We build light electric utility vehicles and sell them from a catalogue to postal operators, couriers and campuses.
They now ask for a driverless four-wheel parcel-locker vehicle, which recipients empty themselves.

1. Volume: 100 a year.
2. It carries 200 kg of parcels in 20 separately locked compartments. At least twelve take a box 300 mm wide, 400 deep and 200 high; the others take 300 by 400 by 70.
3. Only the recipient's compartment opens. Staff can release any compartment without power. An open door withstands 120 N at its edge.
4. At most 3.1 m long and 1.65 m high. It passes a 1.4 m gate with its wheels at any angle, turns round between walls 8.5 m apart, and has 100 mm clear under it when loaded.
5. Empty mass at most 500 kg.
6. At least 20 km/h on the level, a short 15 % ramp fully loaded, and 60 km on a charge. Drive power is 3 kW at 72 V, to suit our customers' service tools.
7. It charges overnight from a 220 V, 16 A outlet. Two people can change the traction battery from the side in 15 minutes, without lifting the vehicle.
8. It sees the ground close beside it as well as the road ahead. It stops when it touches somebody or when a stop control is pressed, and no single fault may defeat that.
9. It lives outdoors in rain, spray and sun, from -10 to 40 °C.
10. Factory cost at most €25,000, with at most €80,000 of tooling for the whole vehicle.
11. We have machine, sheet-metal, welding, plastics, composites, paint and electronics shops, and regular suppliers of castings, forgings, mouldings, extrusions, rubber, glass and vehicle units.

---

## What a full vehicle asks

I size everything at the limits: 500 kg empty plus 200 kg of parcels is 700 kg, or 1.7 kN a wheel.

- A 15 % ramp: 6,867 N × 0.148 + 102 N rolling = 1,120 N. On a tyre radius of 0.263 m that is 295 N m.
- Level running: about 120 N with drag.
- Bumps: 3 g on the deck. Emergency stop: 0.6 g.

## Main choices

| Question | Chosen | Alternative, and why it loses |
|---|---|---|
| Lockers | Four columns a side, back to back | All on one side: eight columns at 408 mm pitch need 3.26 m, over the length limit |
| Drive | One motor, 12:1 gearbox and differential on a rigid axle | Two direct hub motors: 148 N m each without a reducer, and two inverters to pay for |
| Front wheels | Double wishbones | Beam axle: a 60 mm tube at hub height drops to 193 mm in 40 mm of droop, into rails whose tops lie at 228 |
| Distance sensing | A lidar on each front corner | One on the roof, its window 40 mm up: the roof hides the ground for about 8 m to each side |
| Body | Two formed ABS halves | Laminated glass fibre: each body occupies its mould for hours, which strains the cost limit |

## A frame round a sideways battery

The battery (640 × 390 × 255 mm, 60 kg) lies crosswise under the lockers and slides out on guides through a 420 × 272 mm opening on the left. Two M8 bolts hold its near end, and two keepers its far end. Two people would bear 30 kg each, above the customary 25, so a wheeled table level with the guides must receive it.

Lower rails of 60 × 40 × 2.5 tube stand 168 mm above the ground. They stop ahead of the rear axle so that it can move; two 20 mm square struts carry bumper loads beneath it.

Five 30 × 30 × 2 bearers hold the locker deck. At 3 g, 290 kg of lockers and parcels weigh 8.5 kN. If the worst bearer takes a quarter, 685 N acts 152 mm outside each rail. That is 104 N m on 1,961 mm³, or 53 MPa in S235.

## Driving, steering and springing

The axle gives 410 N m peak against 295 needed. Its rated 106 N m holds only about a 4 % grade, so longer ramps depend on motor temperature. At 255 rpm the wheels run at 25 km/h.

Steering at a standstill takes about 0.7 × 1.7 kN × 0.079 m = 95 N m a wheel. Centred, two 110 mm arms need 1.7 kN at the rack, which is rated for 2.4. At full lock the inner wheel's lever falls to 48 mm and the need rises to 2.8 kN, against a 3.2 kN peak. That margin is thin. Centre to lock takes 56 mm at 55 mm/s, or 1 s.

Rack travel turns the outer wheel by 28.4°: 1.6 m / sin 28.4° + 0.057 = 3.42 m at its centre, and 3.80 m at the outer lidar.

Open spring turns give about 41 N/mm a wheel, so the payload sinks the body by 490 / 41 = 12 mm. Four links and a lateral rod locate the rear axle.

The wheels are our own castings, with the mounting face in the rim's middle plane. A catalogue rim with that offset would be cheaper, if one can be had.

## Lockers that open one at a time

The carcass is one module of thin steel. It slides in through the body's left opening and takes six M6 bolts. Each door is a 0.8 mm pan closed by a 0.5 mm inner skin, and swings on concealed 5 mm pins.

A cord stops it at 100°. With 120 N at the edge, the cord carries 120 × 386 / 91 = 510 N; it is rated at 5 kN.

Each door has a bought motor latch rated at 2 N m. I estimate that releasing it against seal and ejector needs 1.1, to be tested. A release wire from each latch ends behind the screwed rear cover.

## A skin that leaves its tool

The wheel arches curve inward below the axles, so a one-piece body could not be drawn upward. Halves draw sideways with 1.5° of draft. They are bonded to inside straps and painted as one.

Ten rubber mounts carry the body. The end ones stand about 1.25 m from the middle. Over that length, 35 K makes ABS outgrow steel by 1.25 m × 68 × 10⁻⁶ × 35 = 3.0 mm, which the rubber takes in shear.

## Touching and stopping

The front contact edge lies 34 mm ahead of the low scanner. It switches within 8 of its 30 mm. The other 22 mm stop the vehicle at 0.6 g only from √(2 × 5.9 × 0.022) = 0.5 m/s. Above that speed, the lidars and scanner must brake it first. They act through one computer, so a safety-rated scanner that opens the stop loop itself must replace the low one, and reversing must be kept to a crawl. Its range and the speed it allows have to be worked out, and it will cost more.

Only the two bumpers have contact edges, so a touch on the sides isn't felt. More edges must run along both sides and round the lidar arms, in the same loop, at some cost in width. The model that follows has none of the changes I call for in this text; the scanner, the limit on reversing, the side edges, the battery table and the battery heaters hold up its release.

Edges, stop buttons and two monitored permit contacts form a two-channel loop to a safety relay. It opens both contactors and applies the brakes, then cuts the steering 2 s later.

## Pieces

| Family | Material | Process |
|---|---|---|
| Frame tubes | S235; upper rails S355 | Sawn, hoops bent, drilled, welded, powder coated |
| Clevises, plates | S235 | Laser cut, folded |
| Wishbone plates, knuckles, bumper stays | S355 | Laser cut, welded |
| Hubs, bearing housings, pivot sleeves | C45 | Turned |
| Wheels | A356-T6 | Sand cast, machined |
| Lockers, doors | DC01 | Laser cut, folded, welded |
| Shell, rear cover | ABS | Vacuum formed, routed |
| Dome | Tinted PC | Vacuum formed, routed |
| Liners, undertray | PP | Laser cut; liners bent hot |
| Lidar covers | PA12 | Printed from powder |
| Door seals | Foam | Die cut |

At 100 a year, sheet, tube and printed pieces need little tooling. Forming asks for draft, and folding for bend radii and corner notches.

Drive axle, rack, dampers, ball joints, brake calipers and actuator, battery, latches, sensors and power units are bought.

## Harness, assembly and access

The main harness lies in cradles under the deck, with orange power cables at its edges. Brake hoses have free loops for lock and wheel travel. Lidar leads run inside the arms.

The order is: welded frame, rear axle, rack, front corners, power units and battery, nose electronics, body, wheels, lockers, covers, bumpers, scanner. With the battery out, both power trays leave through the right service opening. A latch is changed from inside its own locker.

## Check against the brief

| Need | Verdict |
|---|---|
| 100 a year | Met by choice of process |
| 200 kg, 20 lockers | Met: twelve mouths 343 wide and at least 225 high, eight at least 81 high, all about 467 deep |
| Selective opening, release without power | Provided; to be tested |
| 120 N on a door | Cord met; leaf and rail to be tested |
| Length, height | Met: 2.80 m, 1.48 m |
| 1.4 m gate | Met: 1.19 m over the lidars, about 1.25 m over the tyres at full lock |
| 8.5 m between walls | Met: 7.6 m |
| 100 mm clear | Met at rest: about 133 loaded, under the contact edges' cables, less some 10 as the tyres flatten. With both axles at full bump about 95 remains |
| 500 kg empty | To be weighed: 400 kg specified, though a tally of pieces points to 460 |
| 20 km/h, 15 % ramp | Met by the drive: 25 km/h; 410 N m for 295. Time on the ramp to be tested; whether the safety-rated scanner allows 20 km/h has to be worked out |
| 3 kW, 72 V | Met |
| 60 km | To be tested: about 64 Wh/km asks 3.8 of 6 kWh |
| Overnight charge | Met above 0 °C: 6 kWh at 1.5 kW takes about 4.5 h with losses. Missed in frost: lithium iron phosphate cells mustn't be charged below 0 °C, and the pack has no heater. It and the 12 V buffer battery, of the same cells, must be bought with heaters that warm them before charging |
| Battery change in 15 minutes | To be timed |
| Close view | To be tested |
| Stop on touch or control, despite one fault | Missed at the sides, which don't feel a touch. Fault tolerance to be assessed; the contact edge alone protects only at a crawl |
| Weather | Seals and sealed cases provided; to be tested. Missed in frost until both batteries have their heaters |
| Cost, tooling | Not costed; the formed shell, single-motor axle and printed covers serve them |

I accept two more weak spots: camber cannot be adjusted, and an estimated 4 mm separates the lower link brackets from the tail struts in full roll. The first vehicle must confirm that gap.

design.py (build123d, millimetres) builds the pieces and their assembly, and ends with product, the parts list, where each made piece names the folder of its shop programs. Its other words: bodies: what moves as one, the first standing still; joins: how the copies of a body hold; joints: a tree, each at 0 in the pose drawn; stops: copies that meet at the end of a range; loops: pins that close a linkage; couples: gears, screws, belts and cables; rolls: how it runs on the floor; springs: their two ends; cables: drawn only; order: each copy with the way it comes from, and how far; show: about six seconds of the product at work; along: threaded on before the wire is fixed; slings: cloth or cord fast to two bodies; carries: the load of its use; yearly: how many are made in a year; spec: the ratings, loads, sizes and flows of such a product; drives: what moves each axis; tools: tool points with their payload. Part 1 of 5:

FILE: design.py
"""Driverless parcel-locker vehicle. z is up, -y is forward, +x is the vehicle's left; the origin lies on the floor midway between the axles."""
import math
from bisect import bisect
from collections import defaultdict
from contextlib import contextmanager
from functools import cache
from itertools import accumulate

from build123d import *


# ---- Wheels and axles
AXLE_Y, AXLE_Z, HUB_FACE_X = 800, 263, 435
TYRE_R, TYRE_W, TREAD_GROOVES, TREAD_BLOCKS = 263, 158, (-42, -15, 15, 42), 48  # tyre 155/55 R14
RIM_R, BEAD_R, BEAD_Z, WELL_R, BARREL_R = 197, 177.4, 57, 160, 153  # rim 14 x 4.5J H2, ISO 4000-2
SEAT_TAPER, SEAT_W, HUMP_R, HUMP_SET, FLANGE_ROUND = 5, 15, 177.2, 21, 9.5  # its bead seats, safety humps and flanges
SPOKES, SPOKE_W, SPOKE_SLOT, SPOKE_ROOT_R, SPOKE_TURN = 5, 48, 11, 88, 4
WHEEL_PARTING, SPOKE_DRAFT, HEEL_R, BEAD_SQUEEZE = 20, 4, 5, 2
STUD_R, CENTRE_BORE, WHEEL_PAD = 50, 54.1, 14  # PCD 4 x 100, M12 x 1.5
STUD_HOLE, NUT_SEAT_D, NUT_CONE = 13, 22, 60  # seats for cone wheel nuts
STUD_SEAT, STUD_KNURL, STUD_HEAD, STUD_FLAT, STUD_PROUD = 12.5, (12.56, 12), (19, 4), 7.5, 28  # headed studs, pressed into the front hubs from behind
CAP_R, CAP_SEAT_R, CAP_SEAT_Z, CAP_GROOVE_Z, CAP_BARB = 70, 66.5, 29, (16, 20), 0.6
CAP_SKIRT_R = CAP_SEAT_R - 0.3
VALVE_HOLE, VALVE_WALL, VALVE_POCKET = 11.5, 4, 17  # seat for a snap-in valve TR413

# ---- Shell
HALF_W, SILL_Z, WALL, DRAFT = 490, 170, 6, 1.5
SKIN_FOOT, SKIN_SECTIONS, SKIRT_Z, SKIRT_DRAFT = 120, 24, 136, 3  # the formed skirt, which is trimmed off at the sill
SEAM = 2  # the skin is bonded from two halves; the filled gap between them takes up their tolerance
STRAP_W, STRAP_T, END_STRAP_TOPS = 60, 6, {-1: 424, 1: 474}  # straps lap the whole seam from inside
# Rows of the roof strap from the tail to the nose: y, z of each corner, and its radius
ROOF_STRAP = [(1211, 1086, 0), (1186, 1213, 900), (1171, 1270, 250), (1117, 1422, 240), (935, 1464, 440), (814, 1473, 2020),
              (-636, 1473, 1320), (-727, 1466, 610), (-896, 1436, 440), (-1017, 1331, 450), (-1051, 1294, 0)]
# Rows from the chin over the roof to the tail: y, z on the centre line; y, z where the flat side begins; fullness between them
SKIN = [
    (-1303, 120, -1075, 120, 3.3), (-1303, 260, -1077, 260, 3.3), (-1302, 410, -1076, 410, 3.3), (-1298, 570, -1070, 560, 3.3),
    (-1283, 740, -1055, 715, 3.25), (-1250, 905, -1025, 865, 3.2), (-1198, 1065, -982, 1005, 3.15), (-1122, 1213, -922, 1125, 3.1),
    (-1010, 1346, -845, 1210, 3), (-868, 1438, -750, 1258, 3.2), (-700, 1475, -635, 1272, 3.45), (-530, 1480, -505, 1274, 3.55),
    *[(y, 1480, y, 1274, 3.55) for y in range(-355, 521, 175)],
    (695, 1480, 688, 1274, 3.6), (870, 1476, 836, 1275, 3.7), (1035, 1443, 953, 1268, 3.85), (1150, 1338, 1027, 1218, 3.9),
    (1200, 1178, 1062, 1112, 3.9), (1232, 1005, 1092, 970, 3.9), (1253, 830, 1115, 810, 3.9), (1265, 650, 1128, 640, 3.9),
    (1271, 470, 1135, 465, 3.9), (1272, 295, 1137, 295, 3.9), (1272, 120, 1137, 120, 3.9),
]
INNER_X = HALF_W - WALL
ARCH_R, LIP_R, FLARE_R, LIP_X, LIP_ROUND, FLARE_BLEND = 310, 328, 367, 530, 42, 60
TUCK_R = 185  # below the axles the flares curve in toward the sill
DOME_Z, DOME_HALF_W, DOME_CORNERS, DOME_BACK_Y, DOME_WALL, DOME_LAP = (385, 1335), (474, 461), (120, 190), -1000, 3.5, 48
BOND, CROWN = 1.6, 20  # gap under the dome and the covers; width over which they round the centre line
SEAL_CLIP, SEAL_BULB, SEAL_SQUEEZE = (5, 1.2, 3), 12, 3  # a bulb seal is clipped round the edge of each window
DOME_SCREWS = [(side * x, z) for side in (-1, 1) for x, z in ((110, 405), (330, 405), (448, 640), (446, 880), (444, 1120), (250, 1315), (90, 1315))]  # all but the lower side ones
WELL_NUT_D, PANEL_HOLE = 9.5, 6.5
EYE_X, EYE_Z, BROW_Z, PORT_D = 257, 777, 1054, 22
SONAR_D, SONAR_XS, NOSE_SONAR_Z, TAIL_SONAR_Z, SIDE_SONAR_Y, SIDE_SONAR_Z = 22, (100, 300), 288, 330, 255, 380
HATCH, HATCH_Z, HATCH_T = (440, 300), 430, 4
HATCH_WAY, HATCH_DROP, HATCH_FRAME_T, HATCH_SEAL_T, HATCH_LATCH_Y = (420, 272), 6, 1, 3, 224
SERVICE, SERVICE_Z, SERVICE_T = (804, 414), 425, 5  # panel in the right side, through which the power trays come out
SERVICE_SCREWS = [*((y, v) for y in (-360, -120, 120, 360) for v in (-191, 191)), (-386, 0), (386, 0)]
COVER, COVER_Z, COVER_WALL, COVER_LAP = (660, 660), 780, 4, 30  # rear service cover
COVER_SCREWS = [(u, COVER_Z + v) for edge in (-314, 314) for along in (-240, -80, 80, 240) for u, v in ((edge, along), (along, edge))]
CONSOLE, CONSOLE_Y, CONSOLE_DRAFT = (470, 440), 1292, 12
SCREEN, SCREEN_Z, STOPS, TAIL_LAMPS, INLET_Z, REAR_CAMERA_Z, KEY_SPOT = (232, 150), 885, [(-175, 740), (175, 740)], [(-165, 635), (165, 635)], 635, 750, (88, 750)
LINER_R, LINER_RISE, LINER_T, LINER_X, LINER_SCREW_XS = 316, 25, 3, (275, 514), (300, 440)  # raised to clear the tyre at full bump, with full lock or full roll of the rear axle
LINER_RELIEF = (13, 65)  # its crown is cut back to clear the flare: by how much, and over what angle each way
LINER_TAB, LINER_TAB_X, LINER_TAB_ZS, LINER_CORNER = (29, 110, 2), 486, (205, 250, 295), (20, 45)  # three screws hold the outer edge of each leg to a tab
BRACKET, BRACKET_W, BRACKET_HOLE = (50, 50, 4), 50, 28  # bonded shell brackets
BODY_MOUNT, BODY_MOUNT_ZS = (30, 20), (208, 1150)  # the body stands on ten: 0.07 MPa, or 0.5 if four take a bump of 3 g; 35 K shear them by 3 at most
BODY_SEAT, BODY_SEAT_W, BODY_SEAT_HOLE = (40, 60, 4), 32, 42  # their seats on the frame

# ---- Frame
RAIL, UPPER_RAIL, POST, CROSS, HOOP = (40, 60, 2.5), (40, 40, 2.5), (40, 40, 2), (30, 30, 2), (25, 25, 1.5)
RAIL_X, RAIL_Z, DECK_Z = 150, 168, 704
RAIL_TOP, UPPER_TOP = RAIL_Z + RAIL[1], DECK_Z - CROSS[1]
UPPER_Z, RAIL_FACE_X, CROSS_Z = UPPER_TOP - POST[1] / 2, RAIL_X + RAIL[0] / 2, RAIL_TOP + CROSS[1] / 2
CROSS_HALF, LINER_OUT = 465, LINER_R + LINER_T
LINER_SCREWS = [*((x, CROSS_Z) for x in LINER_SCREW_XS), *((LINER_TAB_X, z) for z in LINER_TAB_ZS)]
END_CROSS_Y, OUTRIGGER_Y = AXLE_Y + LINER_OUT + CROSS[0] / 2, AXLE_Y - LINER_OUT - CROSS[0] / 2
MID_POST_Y, TAIL_POST_Y = OUTRIGGER_Y + (POST[0] - CROSS[0]) / 2, END_CROSS_Y + (POST[0] + CROSS[0]) / 2
RAIL_YS, TAIL_RAIL_YS, UPPER_YS = (-1250, MID_POST_Y - POST[0] / 2), (END_CROSS_Y - CROSS[0] / 2, 1252), (-1130, TAIL_POST_Y + POST[0] / 2)
BEARER, BEARER_Y = (40, 60, 2), 170
BEARER_TOP, DECK_YS, DECK_BOLT_X = RAIL_TOP + BEARER[1], (-738, -300, 108, 516, 910), 420
HOOP_X, HOOP_TOP, HOOP_BEND, ROOF_RAIL_X, ROOF_RAIL = INNER_X - 22, 1375, 170, 250, (20, 20, 1.2)
HOOP_FOOT = 20  # sets the hoops off the deck, so that the lockers pass between them
HOOP_YS = (DECK_YS[0] - HOOP_FOOT - (CROSS[0] + HOOP[0]) / 2, DECK_YS[-1] + HOOP_FOOT + (CROSS[0] + HOOP[0]) / 2)
CLEVIS_T, CLEVIS_W, CLEVIS_PIN, PIVOT_D, PIVOT_L, LEAD_IN = 3, 36, 25, 10, 32, 1
CLEVIS_GAP = PIVOT_L + 0.6  # play for coat and welding; the bolt draws the cheeks onto the sleeve
UNDERTRAY, UNDERTRAY_T, UNDERTRAY_YS = (780, 880), 3, (-350, 0, 350)
PILOT_D, RIVET_NUT_DS = 3.8, {4: 6, 6: 9, 8: 11}  # holes for tapping screws 4.8 and for rivet nuts
CRADLE, CRADLE_T = (236, 32, 20), 2
EARTH_Y = 1080
EDGE_BREAK = 0.25  # on cut edges that a hand meets, where the piece is too long to be tumbled
STRUT, STRUT_X, LOW_TIE_Z = (20, 20, 2), 93, RAIL_Z + POST[1] / 2  # two struts under the rear axle lead a push on the bumper into the lower rails; the frame yields at 13 kN a side
RACK_SLEEVE, DECK_SLEEVE = (16, 2.5, POST[0]), (10, 1.5, CROSS[1])  # crush sleeves where bolts pass through tubes: diameter, wall, length

# ---- Bumpers and scanner
BAR_D, BAR_WALL, BAR_Z, FRONT_BAR_Y, REAR_BAR_Y, REAR_BAR_HALF = 25, 4, RAIL_Z + 12.5, -1366, 1352, 480  # 800 N on a bar's end: 220 MPa in the bar and 210 in the stay, both of S355
BAR_SWEEP, BAR_SWEEP_R, BAR_TURN, BAR_TURN_R, BAR_END = 13, 1400, 25, 250, 75
EDGE_PROUD, EDGE_H = 30, 22  # the rubber edge is the foremost part: it switches within 8 of its 30, and the bar behind it guards the scanner
STAY, STAY_HOLES, FRONT_STAY_Y, REAR_STAY_Y = (40, 218, 12), (15, 85), -1150, 1144
PLATE_SCREW_Y = -1330  # behind the bar, which stays undrilled
SCANNER_Y, SCANNER_PIVOT_Z, SCANNER_TILT, SCANNER_W = -1338, 238, 7, 60
PLATE_XS, PLATE_YS, PLATE_T, PLATE_RISE = (116, 136, 162), (-1368, -1310), 3, 10  # the scanner's bridge: ends of its top, of its slopes and of its feet
FORK_T, FORK_W, SEAT_TOP, TILT_SCREW, SCANNER_WIRE = 2, 50, 12, 18, (16, 272)

# ---- Front suspension, steering and brakes
KINGPIN_X, ARM_PIVOT_X, ARM_RISE, ARM_HALF_BASE, ARM_T = 378, RAIL_FACE_X + CLEVIS_PIN, 22, 60, 12
EAR_Z, EAR, KNUCKLE_T, KNUCKLE_W, WEB_X, STUD_REACH = 52, (41, 60, 20), 10, 84, 354, 23
CASTER, BALL_REACH, BALL_D, STUD_L = 4, EAR_Z + EAR[2] + STUD_REACH, 24, 34  # 18 of trail
TAPER, TAPER_D, TAPER_L, TAPER_THREAD = 8, 16, 18, (10, 1.25)  # ball studs wedge in seats of 1:8; 4 kN on the ball bend the stud to 230 MPa and press the S355 seat with 175
TAPER_GRIP = 0.02  # the nut draws each stud 0.16 into its seat
KINGPIN_UP, KINGPIN_BACK = (Vector(way).rotate(Axis.X, -CASTER) for way in ((0, 0, 1), (0, 1, 0)))
_, BALL_Y, BALL_Z = KINGPIN_UP * BALL_REACH
BALL_TAB, BALL_TAB_HOLES = (71, 50, 12), [(-x, y) for x in (30, 60) for y in (-15, 15)]  # on a masked seat; 0.6 g of braking asks 1.9 kN of a bolt, which grips 2.4
ARM_L, ARM_SLOPE = math.hypot(KINGPIN_X - ARM_PIVOT_X, ARM_RISE), math.degrees(math.atan2(ARM_RISE, KINGPIN_X - ARM_PIVOT_X))
EYE_D, EYE_BORE, EYE_L, SLEEVE_D = 40, 22, 24, 16
THRUST_D, THRUST_T, BUSH_FLANGE_T = 39, 1.5, 2.4  # 4 kN of an emergency stop put 2.6 MPa on the flanges of two bushes, or 5.1 on one
ARM_SWING, DAMPER_SEAT = 12.5, 90  # 40 of wheel travel each way
LOCK_LIFT = 1.4  # at full lock the caster pushes the inner wheel's wishbones up by this angle
STEER_ARM, RACK_TRAVEL, RACK_BOLT_X, LOCKS = (30, 110), 56, 62, (28, 37)  # the outer front wheel turns on a radius of 3.42 m
TIE_SWING = 13  # of the inner wheel's tie rod at full lock
_, TIE_Y, TIE_Z = Vector(0, -AXLE_Y, AXLE_Z) + KINGPIN_BACK * STEER_ARM[1] + KINGPIN_UP * (EAR_Z - STUD_REACH)
RACK_Y, RACK_Z, RACK_HALF, TIE_SLEEVE = TIE_Y, TIE_Z + ARM_RISE, ARM_PIVOT_X - STEER_ARM[0], (20, 78)
PINION_R, WORM_RATIO, PINION_X, WORM_WHEEL_Z = 6.5, 18, 25, 85
BEARING, HOUSING_D, HOUSING_FLANGE, HOUSING_SCREW_R, HOUSING_LIP = (30, 60, 37), 68, (90, 12), 37.5, (52, 3)
DISC_D, DISC_T, DISC_X, DISC_BORE, DISC_SCREW_R, TONE_R, TONE_SLOTS = 230, 5, 406, 50, 34, 58, 24
HUB_FLANGE, HUB_NECK_D, HUB_SHOULDER_D, HUB_THREAD, HUB_THREAD_L = (124, 14), 84, 38, (20, 1.5), 30
BEARING_GRIP = 0.03  # interference of both bearing seats
CALIPER_HOLES = [(-86, -30), (-86, 30)]

# ---- Rear axle
LINK_Y, LINK_ZS, LINK_D, ROD_END_L, LINK_SET_BACK = MID_POST_Y + POST[0] / 2 + CLEVIS_PIN, (210, 340), 18, 50, 30
LINK_L = AXLE_Y - LINK_Y
PANHARD_X, PANHARD_Y, PANHARD_Z = POST[0] / 2 + CLEVIS_PIN - RAIL_X, 730, 440
REAR_DAMPER_X, REAR_DAMPER_Z = 315, 325
GEAR_RS, GEAR_SLOPE, MOTOR_D, MOTOR_XS = (17.5, 52.5, 17, 68), 35, 140, (-250, -60)  # pitch radii: 3:1, then 4:1
EYE_BALL_D, DAMPER_TUBE_TOP, SPRING_SEAT, SPRING_R = 22, 150, 50, 27.5
# Dual-rate springs: wire, open turns, close turns. The close turns shut at ride height and keep the spring seated in droop;
# the open ones give 39 and 43 N/mm a wheel and 23 kN m/rad in roll, so that the payload sinks the body by 12
COILS = {"Front": (11, 6, 5), "Rear": (9, 8, 9)}

# ---- Lockers
COLUMN_Y, COLUMN_PITCH, COLUMNS = -738, 408, 4
UPRIGHT_YS = [COLUMN_Y + k * COLUMN_PITCH for k in range(COLUMNS + 1)]
TALL_ROWS, SMALL_ROWS = (708, 967, 1241), (708, 852, 967, 1082, 1241)
BANKS = {1: [TALL_ROWS, TALL_ROWS, SMALL_ROWS, SMALL_ROWS], -1: [TALL_ROWS] * COLUMNS}  # doors 09 to 20 on the left; 01 to 08 on the right
DOOR_NAMES = {259: "Lower large door", 274: "Upper large door", 144: "Bottom small door", 115: "Middle small door", 159: "Top small door"}
DOOR_X, DOOR_W, DOOR_DEPTH, DOOR_T, DOOR_GAP, DOOR_FRONT_GAP, DOOR_OPEN = 492, 394, 15, 0.8, 6, 6.5, 100
BACK_T, BACK_DEPTH = 0.5, 10  # an inner skin closes each door to a box
HINGE_X, HINGE_EDGE, PIN_D, PIN_L, LUG_T, LUG_FRONT = 483, 8, 5, 30, 4, 7  # concealed hinges
PIN_HOLE, HINGE_BLOCK, SET_SCREW_L = 5.1, (15, 10, 8), 6
CHECK_ARMS, CHECK_DROPS, CHECK_D = (100, 347), (20, 17), 2.5  # check straps: their eyes on door and carcass, ahead of the hinge and under the row's top
CHECK_RAIL, CHECK_HOLE_XS, CHECK_HOLE, CHECK_LOOP_R, CHECK_LOOP_DROPS = (15, 15, 1.5), (15, 8), 4.5, 5, (1, 0.4)  # the carcass's eye lies in an angle from wall to wall
DOOR_EYE, DOOR_EYE_EAR = (180, 2), (21, 24)  # the door's eye is a web between both skins, with an ear through the inner one
HINGE_Y = DOOR_FRONT_GAP + DOOR_W - HINGE_EDGE
SURROUND_T, SURROUND_YS, SURROUND_ZS, MULLION = 1.5, (-751, 924), (692, 1255), 8
SURROUND_RIM, SURROUND_SILL, SURROUND_GAP, SURROUND_BULB = (8, 12, 1.5), (12, 12, 1), 7, (14, 10)  # a bulb on the shell's edge presses on rim and sill, squeezed by 3
RIM_L = SURROUND_YS[1] - SURROUND_YS[0] - 5  # head rim and sill stop short of the corners
CARCASS_X, SHEET_T, FLOOR_T, FLANGE = HALF_W - SURROUND_T, 0.8, 1, 20
SHELF_T, LINING_T = 0.6, 0.5  # shelves; top and centre walls
FLOOR_Z, CEILING_Z = DECK_Z + FLOOR_T, TALL_ROWS[-1] + DOOR_GAP / 2
SEAL_T, FRAME_X, FRAME_LEGS, FRAME_LAP = 11, 469, (15, 37), 11  # the door's rim and rib sink 3 into soft EPDM foam (ASTM D1056 2A1, 30 kPa)
RIB, RIB_SET, SEAL_SET = (14, 12, 1), 16.5, 10  # rib and foam lie ahead of the hinge, so that the door lifts off its seal
LATCH, LATCH_X, TONGUE_Y, TONGUE_T, LATCH_SCREWS = (66, 26, 58), 466, 19, 2, [(-10, -22), (-56, 22)]
HOOK_PIVOT, HOOK_X, HOOK_OPEN = (-52, TONGUE_Y + 1), -16, 14  # the pivot lies past the striker's line, so that a pull draws the hook shut
TONGUE_W, TONGUE_WINDOW, LATCH_BASE, STRIKER_X = 24, 14, 3, DOOR_X - DOOR_T - LATCH_X
DUCT, DUCT_T, DUCT_FOOT, DUCT_WINDOW, DUCT_SCREW_END = (40, 27), 1, 17, 40, 30  # in each locker a screwed cover hides the leads and the latch's plug
DUCT_X, DUCT_Y, DUCT_HOLE, GROMMET_BORE, DUCT_GAPS = 374, SHEET_T + LATCH[1] / 2, 18, 14, (4, 2)
LATCH_BACK_X, LATCH_PLUG, PLUG_DEPTH = LATCH_X - LATCH[0], (17, 15, 9), 5
DUCT_SCREW_X = LATCH_BACK_X - DUCT[0] - DUCT_FOOT + 7
TAG, TAG_INSET = (42, 38, 1), (31, 32)
BOARD_SIZE, BOARD_HOLES, BOARD_CORNER, STANDOFF_H, BOARD_T = (160, 100), [(u, v) for u in (-75, 75) for v in (-45, 45)], 3, 8, 1.6
CASE, CASE_WALL, CASE_EARS, LID_SCREWS = (176, 132, 34), 3, [(0, -75), (0, 75)], (160, 116)  # each board has a sealed case
LOCKER_BOARD_X, LOCKER_BOARD_Z = 130, 990
LATCH_LEAD, LATCH_PLUGS, BUS_PLUGS = 3, [(11.5 * (k - 5.5), 41) for k in range(12)], {"in": (-45, -41), "out": (45, -41)}

# ---- Corner lidars
LIDAR_X, LIDAR_Y, LIDAR_Z, LIDAR_D, LIDAR_WINDOW, LIDAR_H, LIDAR_SCREW_R = 535, -1267, 1012, 109, (18, 57), 81, 38
POD_D, POD_WALL, BOWL_H, BOWL_FOOT_D, LENS_ZS, LID_H = 117, 3, 48, 78, (100, 115), 6
BOWL_HOLE, BOWL_HOLE_Z = 8, -29  # vent in the outboard side of each bowl
BEAM_T, BEAM_W, BEAM_DISC_D, BEAM_COVER_Y, BOWL_SCREW_R = 12, 20, 96, -1140, 22
BEAM_SLANT = math.degrees(math.atan2(LIDAR_X - 503, -1000 - LIDAR_Y))
BEAM_FOOT, FOOT_X, FOOT_Y, BEAM_RIB_T = (20, 55, 35), HALF_W + 3.5, -998.5, 10  # rib and foot are welded to the beam
FOOT_Z, FOOT_SCREWS, FOOT_DOWELS, DOWEL = LIDAR_Z - BEAM_T + BEAM_FOOT[2] / 2, (40, 20), (22, 0), (5, 32)
ARM_PLATE, ARM_SPACER_T, ARM_STAY, ARM_STAY_Y, ARM_TIE_Y = (96, 50, 8), 15, (25, 50, 1.5), -968, -950  # inside the shell
ARM_WINDOW, ARM_WINDOW_Y, ARM_SEAL_T, ARM_SEAL_SQUEEZE, ARM_WIRE = (92, 43), -1013, 12, 3, (-1046, 1022, 14)  # the mount passes the shell 4 clear all round, in foam
# Rows of the arm's cover: y, x from, x to, z from, z to
ARM_ROWS = [(-1226, 508, 553, 991, 1043), (-1191, 504, 549, 992, 1044), (-1156, 499, 545, 992, 1045), (-1121, 494, 541, 992, 1046), (-1086, 487, 538, 990, 1051),
            (-1051, 473, 536, 981, 1066), (-1016, 462, 532, 975, 1084), (-981, 458, 523, 976, 1093), (-946, 458, 499, 984, 1091)]

# ---- Battery and electrics
BATTERY, GUIDE_T, GUIDE_HALF, BATTERY_BOLT_X = (640, 390, 255), 2, 350, 334
BATTERY_LUG, KEEPER = (16, 5), (30, 16, 6)
POWER_TRAY, POWER_TRAY_Y, TRAY_T, POWER_UNIT, POWER_HOLES = (820, 236), 326, 2.5, (200, 180), (184, 150)
SMALL_UNIT, SMALL_HOLES = (70, 100, 45), (56, 0)
POWER_SEATS = [*((x, POWER_UNIT, POWER_HOLES) for x in (-300, 0, 300)), (RAIL_X, SMALL_UNIT, SMALL_HOLES)]
NOSE_TRAY, NOSE_TRAY_Y, MOUNT_H, MOUNT_YS = (720, 340), -970, 20, (-1090, -830)
NOSE_TRAY_Z = UPPER_TOP + MOUNT_H
COMPUTER, COMPUTER_HOLES, MODULE, MODULE_HOLES = (230, 190, 85), (214, 150), (150, 90, 36), (136, 0)
MODULE_SPOTS, CONTROLLER_SPOT = [(260, -1050), (-260, -1060), (-260, -960), (-260, -860)], (262, -895)
FACE_T, FACE_HALF, FACE_YS, FACE_ZS, FACE_SCREWS = 2, 325, (-1206, -1145, -1110), (850, 1085), [(x, -1125) for x in (-90, 90)]
GUSSET_X, GUSSET_YS, GUSSET_ZS, GUSSET_SCREW_X, GUSSET_SCREW_ZS = 135, (-1105, -815), (865, 1075), 163, (885, 1055)
DISPLAY, DISPLAY_Z = (300, 150), 945
CAMERA_HOLES, SOCKET_H = [(-17, 0), (17, 0)], 28
CHASSIS_LEADS = {"supply": 8, "chassis bus": 6, "locker bus": 7, "sonar bus": 4, "stop in": 4, "stop out": 4,
                 "computer": 6, "ring lamps": 4, "tail lamps": 4, "right signal": 2, "left signal": 2, "stop state": 4}
CHASSIS_PLUGS = {name: (22 * (k % 6) - 55, 41 if k < 6 else -41) for k, name in enumerate(CHASSIS_LEADS)}

X, Y, Z = Vector(1, 0, 0), Vector(0, 1, 0), Vector(0, 0, 1)
CUT = Mode.SUBTRACT
LOW, HIGH, MID = Align.MIN, Align.MAX, Align.CENTER
ALONG_X, ALONG_Y = Plane.YZ, Plane.ZX


# ======== Shared features

def corners(size):
    return list(dict.fromkeys((u * size[0] / 2, v * size[1] / 2) for u in (-1, 1) for v in (-1, 1)))


def ring_of(radius, count, start=0):
    return [(radius * math.cos(a), radius * math.sin(a)) for a in (math.radians(start + 360 * k / count) for k in range(count))]


def block(xs, ys, zs, mode=Mode.ADD):
    """A box between limits, in the piece that is being built."""
    with Locations((min(xs), min(ys), min(zs))):
        Box(abs(xs[1] - xs[0]), abs(ys[1] - ys[0]), abs(zs[1] - zs[0]), align=LOW, mode=mode)


def boss(d, span, points=((0, 0),), plane=Plane.XY, mode=Mode.ADD):
    """Round bosses at the points of a plane, between two heights over it."""
    with Locations(*[plane * Pos(u, v, min(span)) for u, v in points]):
        Cylinder(d / 2, abs(span[1] - span[0]), align=(MID, MID, LOW), mode=mode)


def bore(d, span, points=((0, 0),), plane=Plane.XY):
    boss(d, span, points, plane, CUT)


def swapped(points):
    return [(v, u) for u, v in points]


def shifted(points, by):
    return [(by[0] + u, by[1] + v) for u, v in points]


def half_section(*points):
    """Points (radius, z) as a sketch to revolve about z."""
    with BuildSketch(Plane.XZ) as section:
        Polygon(*points, align=None)
    return section.sketch


def bent(plane, points, thickness, radius):
    """Section of a bent sheet. The points are the sharp corners of one face; the metal lies to their left. radius: one for all bends, or a list."""
    runs = [(Vector(b) - Vector(a)).normalized() for a, b in zip(points, points[1:])]
    lefts = [Z.cross(run) for run in runs]
    shifts = [lefts[0], *((a + b) / (1 + a.dot(b)) for a, b in zip(lefts, lefts[1:])), lefts[-1]]
    other = [Vector(p) + shift * thickness for p, shift in zip(points, shifts)]
    turns_left = [a.cross(b).Z > 0 for a, b in zip(runs, runs[1:])]
    with BuildSketch(plane) as section:
        Polygon(*points, *other[::-1], align=None)
        for near, far, left, inner in zip(points[1:], other[1:], turns_left, radius if isinstance(radius, list) else [radius] * len(points)):
            fillet(section.vertices().sort_by_distance((*near, 0))[0], inner + thickness * left)
            fillet(section.vertices().sort_by_distance(far)[0], inner + thickness * (not left))
    return section.sketch


def channel(plane, width, depth, thickness, radius):
    """A U that stands on its back, by its outside sizes."""
    return bent(plane, [(-width / 2, depth), (-width / 2, 0), (width / 2, 0), (width / 2, depth)], thickness, radius)


def tube_section(plane, size):
    width, height, wall = size
    with BuildSketch(plane) as section:
        RectangleRounded(width, height, 2 * wall)
        RectangleRounded(width - 2 * wall, height - 2 * wall, wall, mode=CUT)
    return section.sketch


def angle_section(height, width, wall):
    """Its corner lies on the y axis, its legs along z and x."""
    return half_section((0, 0), (width, 0), (width, wall), (wall, wall), (wall, height), (0, height))


def hexagon(plane, flats):
    with BuildSketch(plane) as section:
        RegularPolygon(flats / 2, 6, major_radius=False)
    return section.sketch


def rounded_plate(plane, size, radius):
    with BuildSketch(plane) as section:
        RectangleRounded(size[0], size[1], radius)
    return section.sketch


# ======== Shell

def skin_point(row, turn, crown):
    yc, zc, ys, zs, full = row
    reach = (abs(math.sin(turn)) ** full + abs(math.cos(turn)) ** full) ** (-1 / full)
    x = HALF_W * reach * math.sin(turn)
    lean = math.tan(math.radians(DRAFT)) * math.hypot(x, crown) / math.hypot(yc - ys, zc - zs)
    out = reach * math.cos(turn) * (1 - lean)
    return Vector(x, ys + (yc - ys) * out, zs + (zc - zs) * out)


def even_turns(count):
    """Angles from the centre line to the flat side that lie evenly along the skin; one more, close to the side, leads the skin into it at a tangent."""
    fine = [k * math.pi / 1000 for k in range(501)]
    points = [skin_point(SKIN[len(SKIN) // 2], turn, 0) for turn in fine]
    run = [0, *accumulate((b - a).length for a, b in zip(points, points[1:]))]
    return [fine[bisect(run, run[-1] * k / count) - 1] for k in (*range(count), count - 0.2)] + [math.pi / 2]


@cache
def skin(out=0, crown=0, sections=SKIN_SECTIONS):
    """The body, grown by out: its left half, or with a crown the whole of it. More sections give the ruled strips of a forming tool."""
    wires, steps, turns = [], list(range(len(SKIN))), even_turns(sections)
    for turn in [-t for t in turns[:0:-1] if crown] + turns:
        line = Edge.make_spline([skin_point(row, turn, crown) for row in SKIN], parameters=steps)
        points = []
        for row in SKIN:
            point = skin_point(row, turn, crown)
            across = skin_point(row, turn + 1e-4, crown) - skin_point(row, turn - 1e-4, crown)
            points.append(point + across.cross(line.tangent_at(point)).normalized() * out)
        points[0], points[-1] = (Vector(p.X, p.Y, SKIN_FOOT) for p in (points[0], points[-1]))
        wires.append(Wire([Edge.make_spline(points, parameters=steps), Edge.make_line(points[-1], points[0])]))
    return Solid.make_loft(wires, ruled=sections > SKIN_SECTIONS)


@cache
def on_skin(x, z, end, out=0, crown=0):
    """Point and outward normal of the nose (end -1) or tail (end 1)."""
    face = skin(out, crown).faces().filter_by(GeomType.PLANE, reverse=True).sort_by(SortBy.AREA)[-1]
    point, normal = max(face.find_intersection_points(Axis((abs(x), 0, z), Y)), key=lambda hit: hit[0].Y * end)
    normal *= math.copysign(1, normal.Y * end)
    side = math.copysign(1, x)
    return Vector(x, point.Y, z), Vector(normal.X * side, normal.Y, normal.Z)


def flare(out):
    slope, root_x = (FLARE_R - LIP_R) / (LIP_X - HALF_W), HALF_W - 30
    edge = LIP_R + out * (math.hypot(1, slope) - slope)
    with BuildPart() as part:
        with BuildSketch() as section:
            Polygon((root_x, 0), (LIP_X + out, 0), (LIP_X + out, edge), (root_x, edge + slope * (LIP_X + out - root_x)), align=None)
            fillet(section.vertices().group_by(Axis.X)[-1].sort_by(Axis.Y)[-1], LIP_ROUND + out)
        revolve(axis=Axis.X, revolution_arc=180)
        revolve(part.faces().filter_by(Plane.XY), Axis((LIP_X - TUCK_R, 0, 0), Y), 60)
    return part.part


def half_body(out=0, sections=SKIN_SECTIONS):
    flares = [flare(out).moved(Pos(0, end * AXLE_Y, AXLE_Z)) for end in (-1, 1)]

    def at_root(point):
        return point.X < HALF_W + out + 0.01 and flares[point.Y > 0].distance_to(point) < 0.01

    with BuildPart() as part:
        add([skin(out, 0, sections), *flares])
        split(bisect_by=Plane((0, 0, SKIRT_Z), z_dir=Z.rotate(Axis.Y, -SKIRT_DRAFT)))
        hem = part.faces().sort_by(Axis.Z)[0].edges()
        fillet([edge for edge in part.edges() if edge not in hem and all(at_root(edge @ t) for t in (0, 0.5, 1))], FLARE_BLEND - out)
    return part.part


@cache
def shell_blank():
    with BuildPart() as part:
        add(half_body())
        split(bisect_by=Plane.XY.offset(SILL_Z))
        split(bisect_by=Plane.YZ.offset(SEAM / 2))
        add(half_body(-WALL), mode=CUT)
    return part.part


def circles(plane, d, points):
    with BuildSketch(plane) as sketch:
        with Locations(*points):
            Circle(d / 2)
    return sketch.sketch


def dome_outline(inset=0):
    (low, high), (wide, narrow) = DOME_Z, DOME_HALF_W
    with BuildSketch(Plane.XZ) as sketch:
        Polygon((inset - wide, low + inset), (wide - inset, low + inset), (narrow - inset, high - inset), (inset - narrow, high - inset), align=None)
        fillet(sketch.vertices().group_by(Axis.Y)[0], DOME_CORNERS[0] - inset)
        fillet(sketch.vertices().group_by(Axis.Y)[-1], DOME_CORNERS[1] - inset)
    return sketch.sketch


def cover_outline(inset=0):
    return rounded_plate(Plane.XZ.shift_origin((0, 0, COVER_Z)), [size - 2 * inset for size in COVER], 70 - inset)


def service_outline(plane, inset=0):
    return rounded_plate(plane, [size - 2 * inset for size in SERVICE], 44 - inset)


def arm_window(grow=0):
    return rounded_plate(ALONG_X.shift_origin((0, ARM_WINDOW_Y, FOOT_Z)), [size + 2 * grow for size in ARM_WINDOW], 6 + grow)


def locker_opening(inset=0):
    middle = ALONG_X.shift_origin((0, sum(SURROUND_YS) / 2, sum(SURROUND_ZS) / 2))
    return rounded_plate(middle, [high - low + 2 * (SURROUND_GAP - inset) for low, high in (SURROUND_YS, SURROUND_ZS)], max(6 - inset, 0.5))


def side_openings(side):
    with BuildSketch(ALONG_X) as arches:
        with Locations((-AXLE_Y, AXLE_Z - 50), (AXLE_Y, AXLE_Z - 50)):
            SlotCenterToCenter(100, 2 * ARCH_R, rotation=90)
    openings = {
        "wheel arches": arches.sketch,
        "locker opening": locker_opening(),
        "lidar mount": arm_window(),
    }
    if side > 0:
        openings["battery hatch"] = rounded_plate(ALONG_X.shift_origin((0, 0, HATCH_Z)), [size + 1 for size in HATCH], 8.5)
    else:
        openings["service opening"] = service_outline(ALONG_X.shift_origin((0, 0, SERVICE_Z)), COVER_LAP)
    return openings


def end_openings(side, end):
    window = dome_outline(DOME_LAP) if end < 0 else cover_outline(COVER_LAP)
    cable = {"scanner cable": circles(Plane.XZ, 16, [SCANNER_WIRE])} if side > 0 > end else {}
    return {**cable, "window": window}


def skin_planes(spots, end, out=0, crown=0):
    return [Plane(point, z_dir=normal) for point, normal in (on_skin(x, z, end, out, crown) for x, z in spots)]


def screw_planes(end):
    """On the inner face of the dome (end -1) or of the rear cover (end 1)."""
    return skin_planes(DOME_SCREWS if end < 0 else COVER_SCREWS, end, BOND, CROWN)


SERVICE_AT = Plane((-HALF_W - BOND, 0, SERVICE_Z), x_dir=-Y, z_dir=-X)


def service_planes():
    """On the inner face of the service panel."""
    return [SERVICE_AT.shift_origin(SERVICE_AT.from_local_coords(spot)) for spot in SERVICE_SCREWS]


def sonar_planes(side):
    """The first two lie in the left side, or in the service panel."""
    planes = [Plane((HALF_W if side > 0 else SERVICE_AT.origin.X - SERVICE_T, y, SIDE_SONAR_Z), z_dir=X * side) for y in (-SIDE_SONAR_Y, SIDE_SONAR_Y)]
    for end, z in ((-1, NOSE_SONAR_Z), (1, TAIL_SONAR_Z)):
        planes += skin_planes([(side * x, z) for x in SONAR_XS], end)
    return planes


def shell_sonars(side):
    return sonar_planes(side)[0 if side > 0 else 2:]


def well_nut_planes():
    return [*screw_planes(-1), *screw_planes(1), *service_planes()]


@cache
def make_shell(side):
    with BuildPart() as part:
        add(shell_blank())
        if side < 0:
            mirror(about=Plane.YZ, mode=Mode.REPLACE)
        for opening in side_openings(side).values():
            extrude(opening, LIP_X + 10, dir=X * side, mode=CUT)
        for end in (-1, 1):
            for opening in end_openings(side, end).values():
                extrude(opening, 1400, dir=Y * end, mode=CUT)
        for plane in shell_sonars(side):
            bore(SONAR_D, (-12, 2), plane=plane)
        for plane in well_nut_planes():
            if plane.origin.X * side > 0:
                bore(WELL_NUT_D, (-12, 0), plane=plane)
    return part.part


def make_left_shell():
    return make_shell(1)


def make_right_shell():
    return make_shell(-1)


def port_planes():
    return skin_planes([(-EYE_X, EYE_Z), (EYE_X, EYE_Z), (0, BROW_Z)], -1, BOND, CROWN)


def make_dome():
    with BuildPart() as part:
        extrude(dome_outline().moved(Pos(0, DOME_BACK_Y)), 400, dir=-Y)
        add(skin(BOND + DOME_WALL, CROWN), mode=Mode.INTERSECT)
        add(skin(BOND, CROWN), mode=CUT)
        for d, planes in ((PORT_D, port_planes()), (PANEL_HOLE, screw_planes(-1))):
            for plane in planes:
                bore(d, (-2, DOME_WALL + 2), plane=plane)
    return part.part


def edge_seal(outline, lap, way, layer):
    """Its steel-cored clip grips the window's edge, and its bulb stands proud of the cover's back. The hollow bulb is drawn solid and square, simplified
    layer: the body, grown by a distance."""
    grip, outer_leg, inner_leg = SEAL_CLIP

    def band(insets, heights):
        with BuildPart() as ring:
            extrude(outline(lap + insets[0]), 1400, dir=way)
            extrude(outline(lap + insets[1]), 1400, dir=way, mode=CUT)
            add(layer(heights[1]), mode=Mode.INTERSECT)
            add(layer(heights[0]), mode=CUT)
        return ring.part

    with BuildPart() as part:
        add(band((-grip, SEAL_BULB), (-WALL - inner_leg, BOND + SEAL_SQUEEZE)))
        add(band((-2 * grip, 0), (outer_leg, 2 * WALL)), mode=CUT)
        add(band((-2 * grip, 0), (-WALL, 0)), mode=CUT)
    return part.part


def make_dome_seal():
    return edge_seal(dome_outline, DOME_LAP, -Y, lambda out: skin(out, CROWN))


def make_cover_seal():
    return edge_seal(cover_outline, COVER_LAP, Y, lambda out: skin(out, CROWN))


def tail_body(out, sections=SKIN_SECTIONS):
    """The tail with the flat console that stands out of the rear cover."""
    face = Plane((0, CONSOLE_Y + out - COVER_WALL, COVER_Z), x_dir=X, z_dir=-Y)
    grow = (out - COVER_WALL) * math.tan(math.radians(45 - CONSOLE_DRAFT / 2))
    with BuildPart() as part:
        extrude(rounded_plate(face, [size + 2 * grow for size in CONSOLE], 50 + grow), 110, taper=-CONSOLE_DRAFT)
        fillet(part.edges().group_by(Axis.Y)[-1], 10 + out)
        add(skin(BOND + out, CROWN, sections))
    return part.part


def console_openings():
    return {
        "touch screen": rounded_plate(Plane.XZ.shift_origin((0, 0, SCREEN_Z)), SCREEN, 6),
        "stop buttons, key and camera": circles(Plane.XZ, 22.3, [*STOPS, KEY_SPOT, (0, REAR_CAMERA_Z)]),  # IEC 60947 hole 22.3
        "tail lamps and charge inlet": circles(Plane.XZ, 50, [*TAIL_LAMPS, (0, INLET_Z)]),
    }


def make_rear_cover():
    with BuildPart() as part:
        extrude(cover_outline(), 1400, dir=Y)
        add(tail_body(COVER_WALL), mode=Mode.INTERSECT)
        add(tail_body(0), mode=CUT)
        for opening in console_openings().values():
            extrude(opening, 1400, dir=Y, mode=CUT)
        for plane in screw_planes(1):
            bore(PANEL_HOLE, (-2, COVER_WALL + 2), plane=plane)
    return part.part


def make_roof_strap():
    with BuildPart() as part:
        extrude(bent(ALONG_X, [row[:2] for row in ROOF_STRAP], STRAP_T, [row[2] for row in ROOF_STRAP[1:-1]]), STRAP_W / 2, both=True)
    return part.part


def strap_plane(end):
    """At the foot of the strap inside the chin (end -1) or the tail (end 1); y points up it, and z inward."""
    foot, head = (on_skin(STRAP_W / 2, z, end, -WALL)[0] - X * STRAP_W / 2 for z in (SILL_Z, END_STRAP_TOPS[end]))
    return Plane(foot, x_dir=X * end, z_dir=(X * end).cross(head - foot))


def end_strap(end):
    """Folded along its middle to the draft of the two halves."""
    keel = 0.1 - STRAP_W / 2 * math.tan(math.radians(DRAFT))
    with BuildPart() as part:
        extrude(bent(Plane.XZ, [(-STRAP_W / 2, 0.1), (0, keel), (STRAP_W / 2, 0.1)], STRAP_T, 10 * STRAP_T), END_STRAP_TOPS[end] - SILL_Z, dir=Y)
        if end < 0:
            bore(18, (-STRAP_T, 2 * STRAP_T), [(-SCANNER_WIRE[0], SCANNER_WIRE[1] - SILL_Z)], Plane.XY.rotated((0, DRAFT, 0)))
    return part.part


def make_chin_strap():
    return end_strap(-1)


def make_tail_strap():
    return end_strap(1)


SEAM_RUNS = ("Chin", "Roof", "Tail")


def make_seam_filler(run):
    """Drawn with a bond line to each half"""
    faces = make_left_shell().faces().filter_by(Plane.YZ).filter_by_position(Axis.X, 0, SEAM).sort_by(Axis.Y)
    with BuildPart() as part:
        extrude(faces[SEAM_RUNS.index(run)].moved(Pos(-SEAM / 2)), SEAM / 2 - 0.08, dir=X, both=True)
    return part.part


def drilled_angle(section, width, hole, reach):
    """Its back lies on x = 0, its foot on z = 0."""
    with BuildPart() as part:
        extrude(angle_section(*section), width / 2, both=True)
        bore(hole, (0, section[2]), [(reach, 0)])
    return part.part


def make_shell_bracket():
    return drilled_angle(BRACKET, BRACKET_W, 9, BRACKET_HOLE)


def make_body_seat():
    return drilled_angle(BODY_SEAT, BODY_SEAT_W, 11, BODY_SEAT_HOLE)


def make_service_panel():
    with BuildPart() as part:
        extrude(service_outline(Plane.XY), SERVICE_T)
        bore(PANEL_HOLE, (0, SERVICE_T), SERVICE_SCREWS)
        bore(SONAR_D, (0, SERVICE_T), [(y, SIDE_SONAR_Z - SERVICE_Z) for y in (-SIDE_SONAR_Y, SIDE_SONAR_Y)])
    return part.part


def make_service_seal():
    middle = ALONG_X.shift_origin((0, 0, SERVICE_Z))
    return edge_seal(lambda inset: service_outline(middle, inset), COVER_LAP, -X, lambda out: Solid.extrude(service_outline(middle).face(), X * -(HALF_W + out)))


def make_hatch():
    with BuildPart() as part:
        extrude(rounded_plate(Plane.XY, HATCH, 8), HATCH_T)
    return part.part


def make_hatch_pan():
    """Stiffens the hatch and carries its two strikers."""
    return pan(*[size - 4 for size in HATCH_WAY], 10, SHEET_T)


def make_hatch_seal():
    with BuildPart() as part:
        extrude(rounded_plate(Plane.XY, [size - 2 for size in HATCH], 7), HATCH_SEAL_T)
        extrude(rounded_plate(Plane.XY, [size - 14 for size in HATCH], 2), HATCH_SEAL_T, mode=CUT)
    return part.part


HATCH_LATCH_X = HALF_W - HATCH_T - SHEET_T - STRIKER_X


def make_latch_bracket():
    """In the latch's coordinates; its flange lies on the hatch frame."""
    frame = INNER_X - HATCH_FRAME_T - HATCH_LATCH_X
    with BuildPart() as part:
        extrude(bent(Plane.XY, [(frame, -22), (frame, 0), (-LATCH[0] - 2, 0)], TONGUE_T, TONGUE_T), LATCH[2] / 2 + 3, both=True)
        bore(RIVET_NUT_DS[4], (-TONGUE_T, 0), swapped(LATCH_SCREWS), ALONG_Y)
    return part.part


def make_hatch_frame():
    with BuildPart() as part:
        with BuildSketch():
            RectangleRounded(HATCH[0] + 40, HATCH[1] + 40, 8)
            RectangleRounded(2 * HATCH_LATCH_Y + 48, LATCH[2] + 10, 3)
            with Locations((0, -HATCH_DROP)):
                RectangleRounded(*HATCH_WAY, 3, mode=CUT)
        extrude(amount=HATCH_FRAME_T)
    return part.part


def make_wheel_liner():
    drop = AXLE_Z + LINER_RISE - SILL_Z - 3
    with BuildPart() as part:
        with BuildSketch(ALONG_X.offset(LINER_X[0])):
            Circle(LINER_OUT)
            Circle(LINER_R, mode=CUT)
            split(bisect_by=Plane.ZX)
            with Locations(*[(side * (LINER_R + LINER_T / 2), 0) for side in (-1, 1)]):
                Rectangle(LINER_T, drop, align=(MID, HIGH))
        extrude(amount=LINER_X[1] - LINER_X[0])
        with BuildSketch(Plane.XZ.shift_origin((LINER_X[1], 0, -drop))):
            Polygon((0, 0), (0, LINER_CORNER[1]), (-LINER_CORNER[0], 0), align=None)
        extrude(amount=LINER_OUT, both=True, mode=CUT)
        with BuildSketch(ALONG_X.offset(LINER_X[1])):
            Polygon((0, 0), *[(Y * 2 * LINER_OUT).rotate(Axis.Z, way * LINER_RELIEF[1]) for way in (-1, 0, 1)], align=None)
        extrude(amount=-LINER_RELIEF[0], mode=CUT)
        bore(6, (-LINER_OUT, LINER_OUT), [(z - AXLE_Z - LINER_RISE, x) for x, z in LINER_SCREWS], ALONG_Y)
    return part.part


def make_liner_tab():
    """Its root lies on x = 0."""
    with BuildPart() as part:
        Box(*LINER_TAB, align=(LOW, MID, MID))
        fillet(part.edges().filter_by(Axis.Z), 4)
        bore(PILOT_D, (-LINER_TAB[2], LINER_TAB[2]), [(LINER_TAB_X - CROSS_HALF, z - LINER_TAB_ZS[1]) for z in LINER_TAB_ZS])
    return part.part


def make_undertray():
    with BuildPart() as part:
        extrude(rounded_plate(Plane.XY, UNDERTRAY, 30), UNDERTRAY_T)
        bore(7, (0, UNDERTRAY_T), [(x, y) for x in (-RAIL_X, RAIL_X) for y in UNDERTRAY_YS])
    return part.part


# ======== Frame: tubes lie along y or x about their own axis, posts stand on z = 0

POWER_SCREW_YS = [end * POWER_TRAY_Y + v for end in (-1, 1) for v in (-POWER_HOLES[1] / 2, POWER_HOLES[1] / 2)]


def make_lower_rail():
    with BuildPart() as part:
        extrude(tube_section(Plane.XZ.offset(-RAIL_YS[0]), RAIL), RAIL_YS[1] - RAIL_YS[0], dir=Y)
        bore(RIVET_NUT_DS[8], (-30, 0), [(0, FRONT_STAY_Y - y) for y in STAY_HOLES])
        bore(RIVET_NUT_DS[6], (-30, 0), [(0, y) for y in UNDERTRAY_YS])
        bore(RIVET_NUT_DS[6], (0, 30), [(0, y) for y in POWER_SCREW_YS])
    return part.part


def make_tail_rail():
    with BuildPart() as part:
        extrude(tube_section(Plane.XZ.offset(-TAIL_RAIL_YS[0]), RAIL), TAIL_RAIL_YS[1] - TAIL_RAIL_YS[0], dir=Y)
        bore(RIVET_NUT_DS[8], (-30, 0), [(0, REAR_STAY_Y + y) for y in STAY_HOLES])
    return part.part


def make_upper_rail():
    with BuildPart() as part:
        extrude(tube_section(Plane.XZ.offset(-UPPER_YS[0]), UPPER_RAIL), UPPER_YS[1] - UPPER_YS[0], dir=Y)
        bore(RIVET_NUT_DS[6], (0, 20), [(0, y) for y in (*MOUNT_YS, EARTH_Y)])
    return part.part


def make_post(foot_z=RAIL_TOP):
    with BuildPart() as part:
        extrude(tube_section(Plane.XY, POST), UPPER_TOP - POST[1] - foot_z)
    return part.part


def make_link_post():
    """Its foot stays open under the frame."""
    with BuildPart() as part:
        add(make_post(RAIL_Z))
        chamfer(part.faces().sort_by(Axis.Z)[0].edges(), EDGE_BREAK)
    return part.part


def make_drop_post():
    return make_post(PANHARD_Z - 25)


def make_tie_bar():
    with BuildPart() as part:
        extrude(tube_section(ALONG_X, POST), RAIL_X - POST[0] / 2, both=True)
    return part.part


def make_tail_strut():
    with BuildPart() as part:
        extrude(tube_section(Plane.XZ, STRUT), (TAIL_POST_Y - MID_POST_Y + POST[0]) / 2, both=True)
    return part.part

def make_rack_bar():
    with BuildPart() as part:
        add(make_tie_bar())
        bore(RACK_SLEEVE[0], (-20, 20), [(0, x) for x in (-RACK_BOLT_X, RACK_BOLT_X)], ALONG_Y)
    return part.part


def make_cross_member():
    with BuildPart() as part:
        extrude(tube_section(ALONG_X, CROSS), CROSS_HALF, both=True)
        bore(PILOT_D, (0, 15), [(0, side * x) for side in (-1, 1) for x in LINER_SCREW_XS], ALONG_Y)
    return part.part


def make_outrigger():
    with BuildPart() as part:
        extrude(tube_section(ALONG_X.offset(RAIL_FACE_X), CROSS), CROSS_HALF - RAIL_FACE_X)
        bore(PILOT_D, (0, 15), [(0, x) for x in LINER_SCREW_XS], ALONG_Y)
    return part.part


def make_battery_bearer():
    with BuildPart() as part:
        extrude(tube_section(ALONG_X, BEARER), HOOP_X + 14, both=True)
        bore(RIVET_NUT_DS[8], (0, 30), [(BATTERY_BOLT_X, 0)])
    return part.part


def make_deck_bearer():
    with BuildPart() as part:
        extrude(tube_section(ALONG_X, CROSS), HOOP_X + HOOP[0] / 2, both=True)
        bore(DECK_SLEEVE[0], (-15, 15), [(-DECK_BOLT_X, 0), (DECK_BOLT_X, 0)])
    return part.part


def crush_sleeve(d, wall, length):
    with BuildPart() as part:
        boss(d, (-length, 0))
        bore(d - 2 * wall, (-length, 0))
    return part.part


def make_rack_sleeve():
    return crush_sleeve(*RACK_SLEEVE)


def make_deck_sleeve():
    return crush_sleeve(*DECK_SLEEVE)


def make_hoop():
    with BuildPart() as part:
        with BuildLine(Plane.XZ):
            FilletPolyline((-HOOP_X, UPPER_TOP), (-HOOP_X, HOOP_TOP), (HOOP_X, HOOP_TOP), (HOOP_X, UPPER_TOP), radius=HOOP_BEND)
        sweep(tube_section(Plane((-HOOP_X, 0, UPPER_TOP)), HOOP))
    return part.part


def make_hoop_foot():
    with BuildPart() as part:
        extrude(tube_section(Plane.XZ, CROSS), HOOP_FOOT / 2, both=True)
    return part.part


def make_roof_rail():
    with BuildPart() as part:
        extrude(tube_section(Plane.XZ, ROOF_RAIL), (HOOP_YS[1] - HOOP_YS[0] - HOOP[0]) / 2, both=True)
    return part.part


def make_clevis():
    """Its back lies on z = 0 and its bolt runs along x."""
    top = CLEVIS_PIN + CLEVIS_W / 2
    with BuildPart() as part:
        extrude(channel(Plane.XZ, CLEVIS_GAP + 2 * CLEVIS_T, top, CLEVIS_T, CLEVIS_T), CLEVIS_W / 2, both=True)
        fillet(part.edges().filter_by(Axis.X).group_by(Axis.Z)[-1], CLEVIS_W / 2 - 1)
        bore(PIVOT_D + 0.2, (-CLEVIS_GAP, CLEVIS_GAP), [(0, CLEVIS_PIN)], ALONG_X)
    return part.part


ARM_PLATE_X, ARM_ROOT_Y = FOOT_X - ARM_SPACER_T - ARM_PLATE[2], HOOP_YS[0] - HOOP[0] / 2


def make_arm_stay():
    """Reaches forward from the front hoop to the lidar beam."""
    with BuildPart() as part:
        extrude(tube_section(Plane.XZ, ARM_STAY), ARM_ROOT_Y - ARM_STAY_Y)
    return part.part


def make_arm_tie():
    """Joins the tips of the two stays, and keeps the lidars in line with each other."""
    with BuildPart() as part:
        extrude(tube_section(ALONG_X, HOOP), ARM_PLATE_X - ARM_STAY[0], both=True)
    return part.part


def foot_holes(screw_d, dowel_d, thickness):
    bore(screw_d, (0, thickness), corners(FOOT_SCREWS), ALONG_X)
    bore(dowel_d, (0, thickness), corners(FOOT_DOWELS), ALONG_X)


def make_arm_plate():
    """Its origin lies inboard of the middle of the beam's foot."""
    (length, height, thickness), front = ARM_PLATE, -BEAM_FOOT[1] / 2 - 3
    with BuildPart() as part:
        block((0, thickness), (front, front + length), (-height / 2, height / 2))
        chamfer(part.edges().filter_by(Axis.X), 6)
        foot_holes(6.6, DOWEL[0], thickness)
    return part.part


def make_cable_cradle():
    with BuildPart() as part:
        extrude(channel(Plane.XZ, *CRADLE[:2], CRADLE_T, CRADLE_T), CRADLE[2] / 2, both=True)
    return part.part


def make_battery_guide():
    edge = BATTERY[1] / 2 + 4 + GUIDE_T - BEARER_Y
    with BuildPart() as part:
        extrude(bent(ALONG_X, [(-16, 0), (edge, 0), (edge, 30)], GUIDE_T, GUIDE_T), GUIDE_HALF, both=True)
        bore(14, (0, GUIDE_T), [(-BATTERY_BOLT_X, 0), (BATTERY_BOLT_X, 0)])
    return part.part


def make_battery_keeper():
    """A bridge on the guide: it stops the pack and holds its far lug down."""
    width, height, thickness = KEEPER
    with BuildPart() as part:
        with BuildSketch(ALONG_X):
            Rectangle(width, height, align=(MID, LOW))
            Rectangle(BATTERY_LUG[0] + 3, BATTERY_LUG[1] + 1, align=(MID, LOW), mode=CUT)
        extrude(amount=-thickness)
    return part.part


# ======== Bumpers and scanner mount

def front_bar_path(ahead=0):
    """Centre line of the front bar, or a line that runs ahead of it."""
    sweep_r, turn_r = BAR_SWEEP_R + ahead, BAR_TURN_R + ahead
    with BuildLine() as path:
        middle = CenterArc((0, BAR_SWEEP_R), sweep_r, -90 - BAR_SWEEP, 2 * BAR_SWEEP)
        for start, heading, way in ((middle @ 1, middle % 1, 1), (middle @ 0, -(middle % 0), -1)):
            turn = JernArc(start, heading, turn_r, way * BAR_TURN)
            PolarLine(turn @ 1, BAR_END, direction=turn % 1)
    return Wire(path.edges())


def make_front_bar():
    path = front_bar_path()
    with BuildPart() as part:
        with BuildSketch(Plane(path @ 0, z_dir=path % 0)):
            Circle(BAR_D / 2)
            Circle(BAR_D / 2 - BAR_WALL, mode=CUT)
        sweep(path=path)
    return part.part


def make_rear_bar():
    with BuildPart() as part:
        with BuildSketch(ALONG_X):
            Circle(BAR_D / 2)
            Circle(BAR_D / 2 - BAR_WALL, mode=CUT)
        extrude(amount=REAR_BAR_HALF, both=True)
    return part.part


def make_contact_edge(path):
    """Rubber switching edge on the outer face of a bar; it is hollow, but drawn solid"""
    reach = BAR_D / 2 + EDGE_PROUD
    with BuildPart() as part:
        with BuildSketch(Plane(path @ 0, x_dir=Z.cross(path % 0) * -math.copysign(1, (path % 0).X), z_dir=path % 0)):
            with Locations((reach / 2, 0)):
                SlotOverall(reach, EDGE_H)
            Circle(BAR_D / 2 + 0.05, mode=CUT)
        sweep(path=path)
    return part.part


def make_bar_plug():
    with BuildPart() as part:
        boss(BAR_D + 3, (0, 18))
        fillet(part.edges().group_by(Axis.Z)[-1], 4)
        boss(BAR_D - 2 * BAR_WALL + 0.7, (-16, 0))
    return part.part


def make_bumper_stay():
    with BuildPart() as part:
        extrude(rounded_plate(Plane((0, STAY[1] / 2, 0)), STAY, 5), -STAY[2])
        bore(9, (-STAY[2], 0), [(0, y) for y in STAY_HOLES])
        bore(6, (-STAY[2], 0), [(0, FRONT_STAY_Y - PLATE_SCREW_Y)])
    return part.part


def make_scanner_spacer():
    return crush_sleeve(*DECK_SLEEVE[:2], BAR_D)


def make_scanner_plate(deburred=True):
    """Its feet stand on z = 0, and its screws lie on the x axis."""
    top, foot, end = PLATE_XS
    half = [(top, PLATE_RISE), (foot, 0), (end, 0)]
    with BuildPart() as part:
        extrude(bent(Plane.XZ.offset(PLATE_SCREW_Y - PLATE_YS[0]), [*((-x, z) for x, z in half[::-1]), *half], PLATE_T, PLATE_T), PLATE_YS[1] - PLATE_YS[0], dir=Y)
        if deburred:
            chamfer([edge for axis in (Axis.X, Axis.Y) for edge in part.faces().filter_by(axis).edges()], EDGE_BREAK)
        bore(7, (0, PLATE_T), [(-RAIL_X, 0), (RAIL_X, 0)])
    return part.part


BAR_TOP = BAR_Z + BAR_D / 2
FORK_Z = BAR_TOP + PLATE_RISE + PLATE_T
SEAT_HALF = SCANNER_W / 2 + 2


def make_scanner_fork():
    """The scanner tilts about the upper holes; the lower slots let it be set."""
    pivot = SCANNER_PIVOT_Z - FORK_Z
    with BuildPart() as part:
        extrude(channel(Plane.XZ, 2 * (SEAT_HALF + FORK_T), pivot + 12, FORK_T, FORK_T), FORK_W / 2, both=True)
        fillet(part.edges().filter_by(Axis.X).group_by(Axis.Z)[-1], 8)
        with BuildSketch(ALONG_X.shift_origin((0, 0, pivot))):
            Circle(2.75)
            SlotArc(Edge.make_circle(TILT_SCREW, start_angle=-105, end_angle=-65), 5.5)
        extrude(amount=SCANNER_W, both=True, mode=CUT)
    return part.part


def make_scanner_seat():
    with BuildPart() as part:
        top = Plane((0, 0, SEAT_TOP), x_dir=X, z_dir=Y)
        extrude(channel(top, 2 * SEAT_HALF, SEAT_TOP + TILT_SCREW + 7, FORK_T, FORK_T), FORK_W / 2 + 3, both=True)
        chamfer(part.edges().filter_by(Axis.X).group_by(Axis.Z)[0], 18)
        bore(6.4, (-SCANNER_W, SCANNER_W), [(0, 0), (0, -TILT_SCREW)], ALONG_X)
        bore(3.4, (0, SEAT_TOP), corners((36, 40)))
    return part.part


# ======== Lidar arms

def beam_x(y):
    return LIDAR_X - (y - LIDAR_Y) * math.tan(math.radians(BEAM_SLANT))


BEAM_END_Y = FOOT_Y - BEAM_FOOT[1] / 2


def make_lidar_beam():
    """Its origin is the middle of the lidar's seat; turned over, it serves the right side."""
    with BuildPart() as part:
        with BuildSketch():
            Polygon((-BEAM_W / 2, 0), (BEAM_W / 2, 0), *[(x - LIDAR_X, BEAM_END_Y - LIDAR_Y) for x in (FOOT_X + BEAM_FOOT[0], FOOT_X)], align=None)
            Circle(BEAM_DISC_D / 2)
        extrude(amount=BEAM_T / 2, both=True)
        bore(4.5, (-BEAM_T, BEAM_T), ring_of(LIDAR_SCREW_R, 4, 45))
        bore(4, (-BEAM_T, BEAM_T), [*ring_of(BOWL_SCREW_R, 2), (beam_x(BEAM_COVER_Y) - LIDAR_X, BEAM_COVER_Y - LIDAR_Y)])
    return part.part


def make_beam_rib():
    """Stands on the beam; y runs from the lidar's axis to the foot."""
    slant = math.radians(BEAM_SLANT)
    start, end, height = POD_D / 2 + 20, (BEAM_END_Y - LIDAR_Y) / math.cos(slant) - BEAM_RIB_T / 2 * math.tan(slant), BEAM_FOOT[2] - BEAM_T
    with BuildPart() as part:
        with BuildSketch(ALONG_X):
            Polygon((start, 0), (end, 0), (end, height), (end - 50, height), (start + 35, 5), (start, 5), align=None)
        extrude(amount=BEAM_RIB_T / 2, both=True)
    return part.part
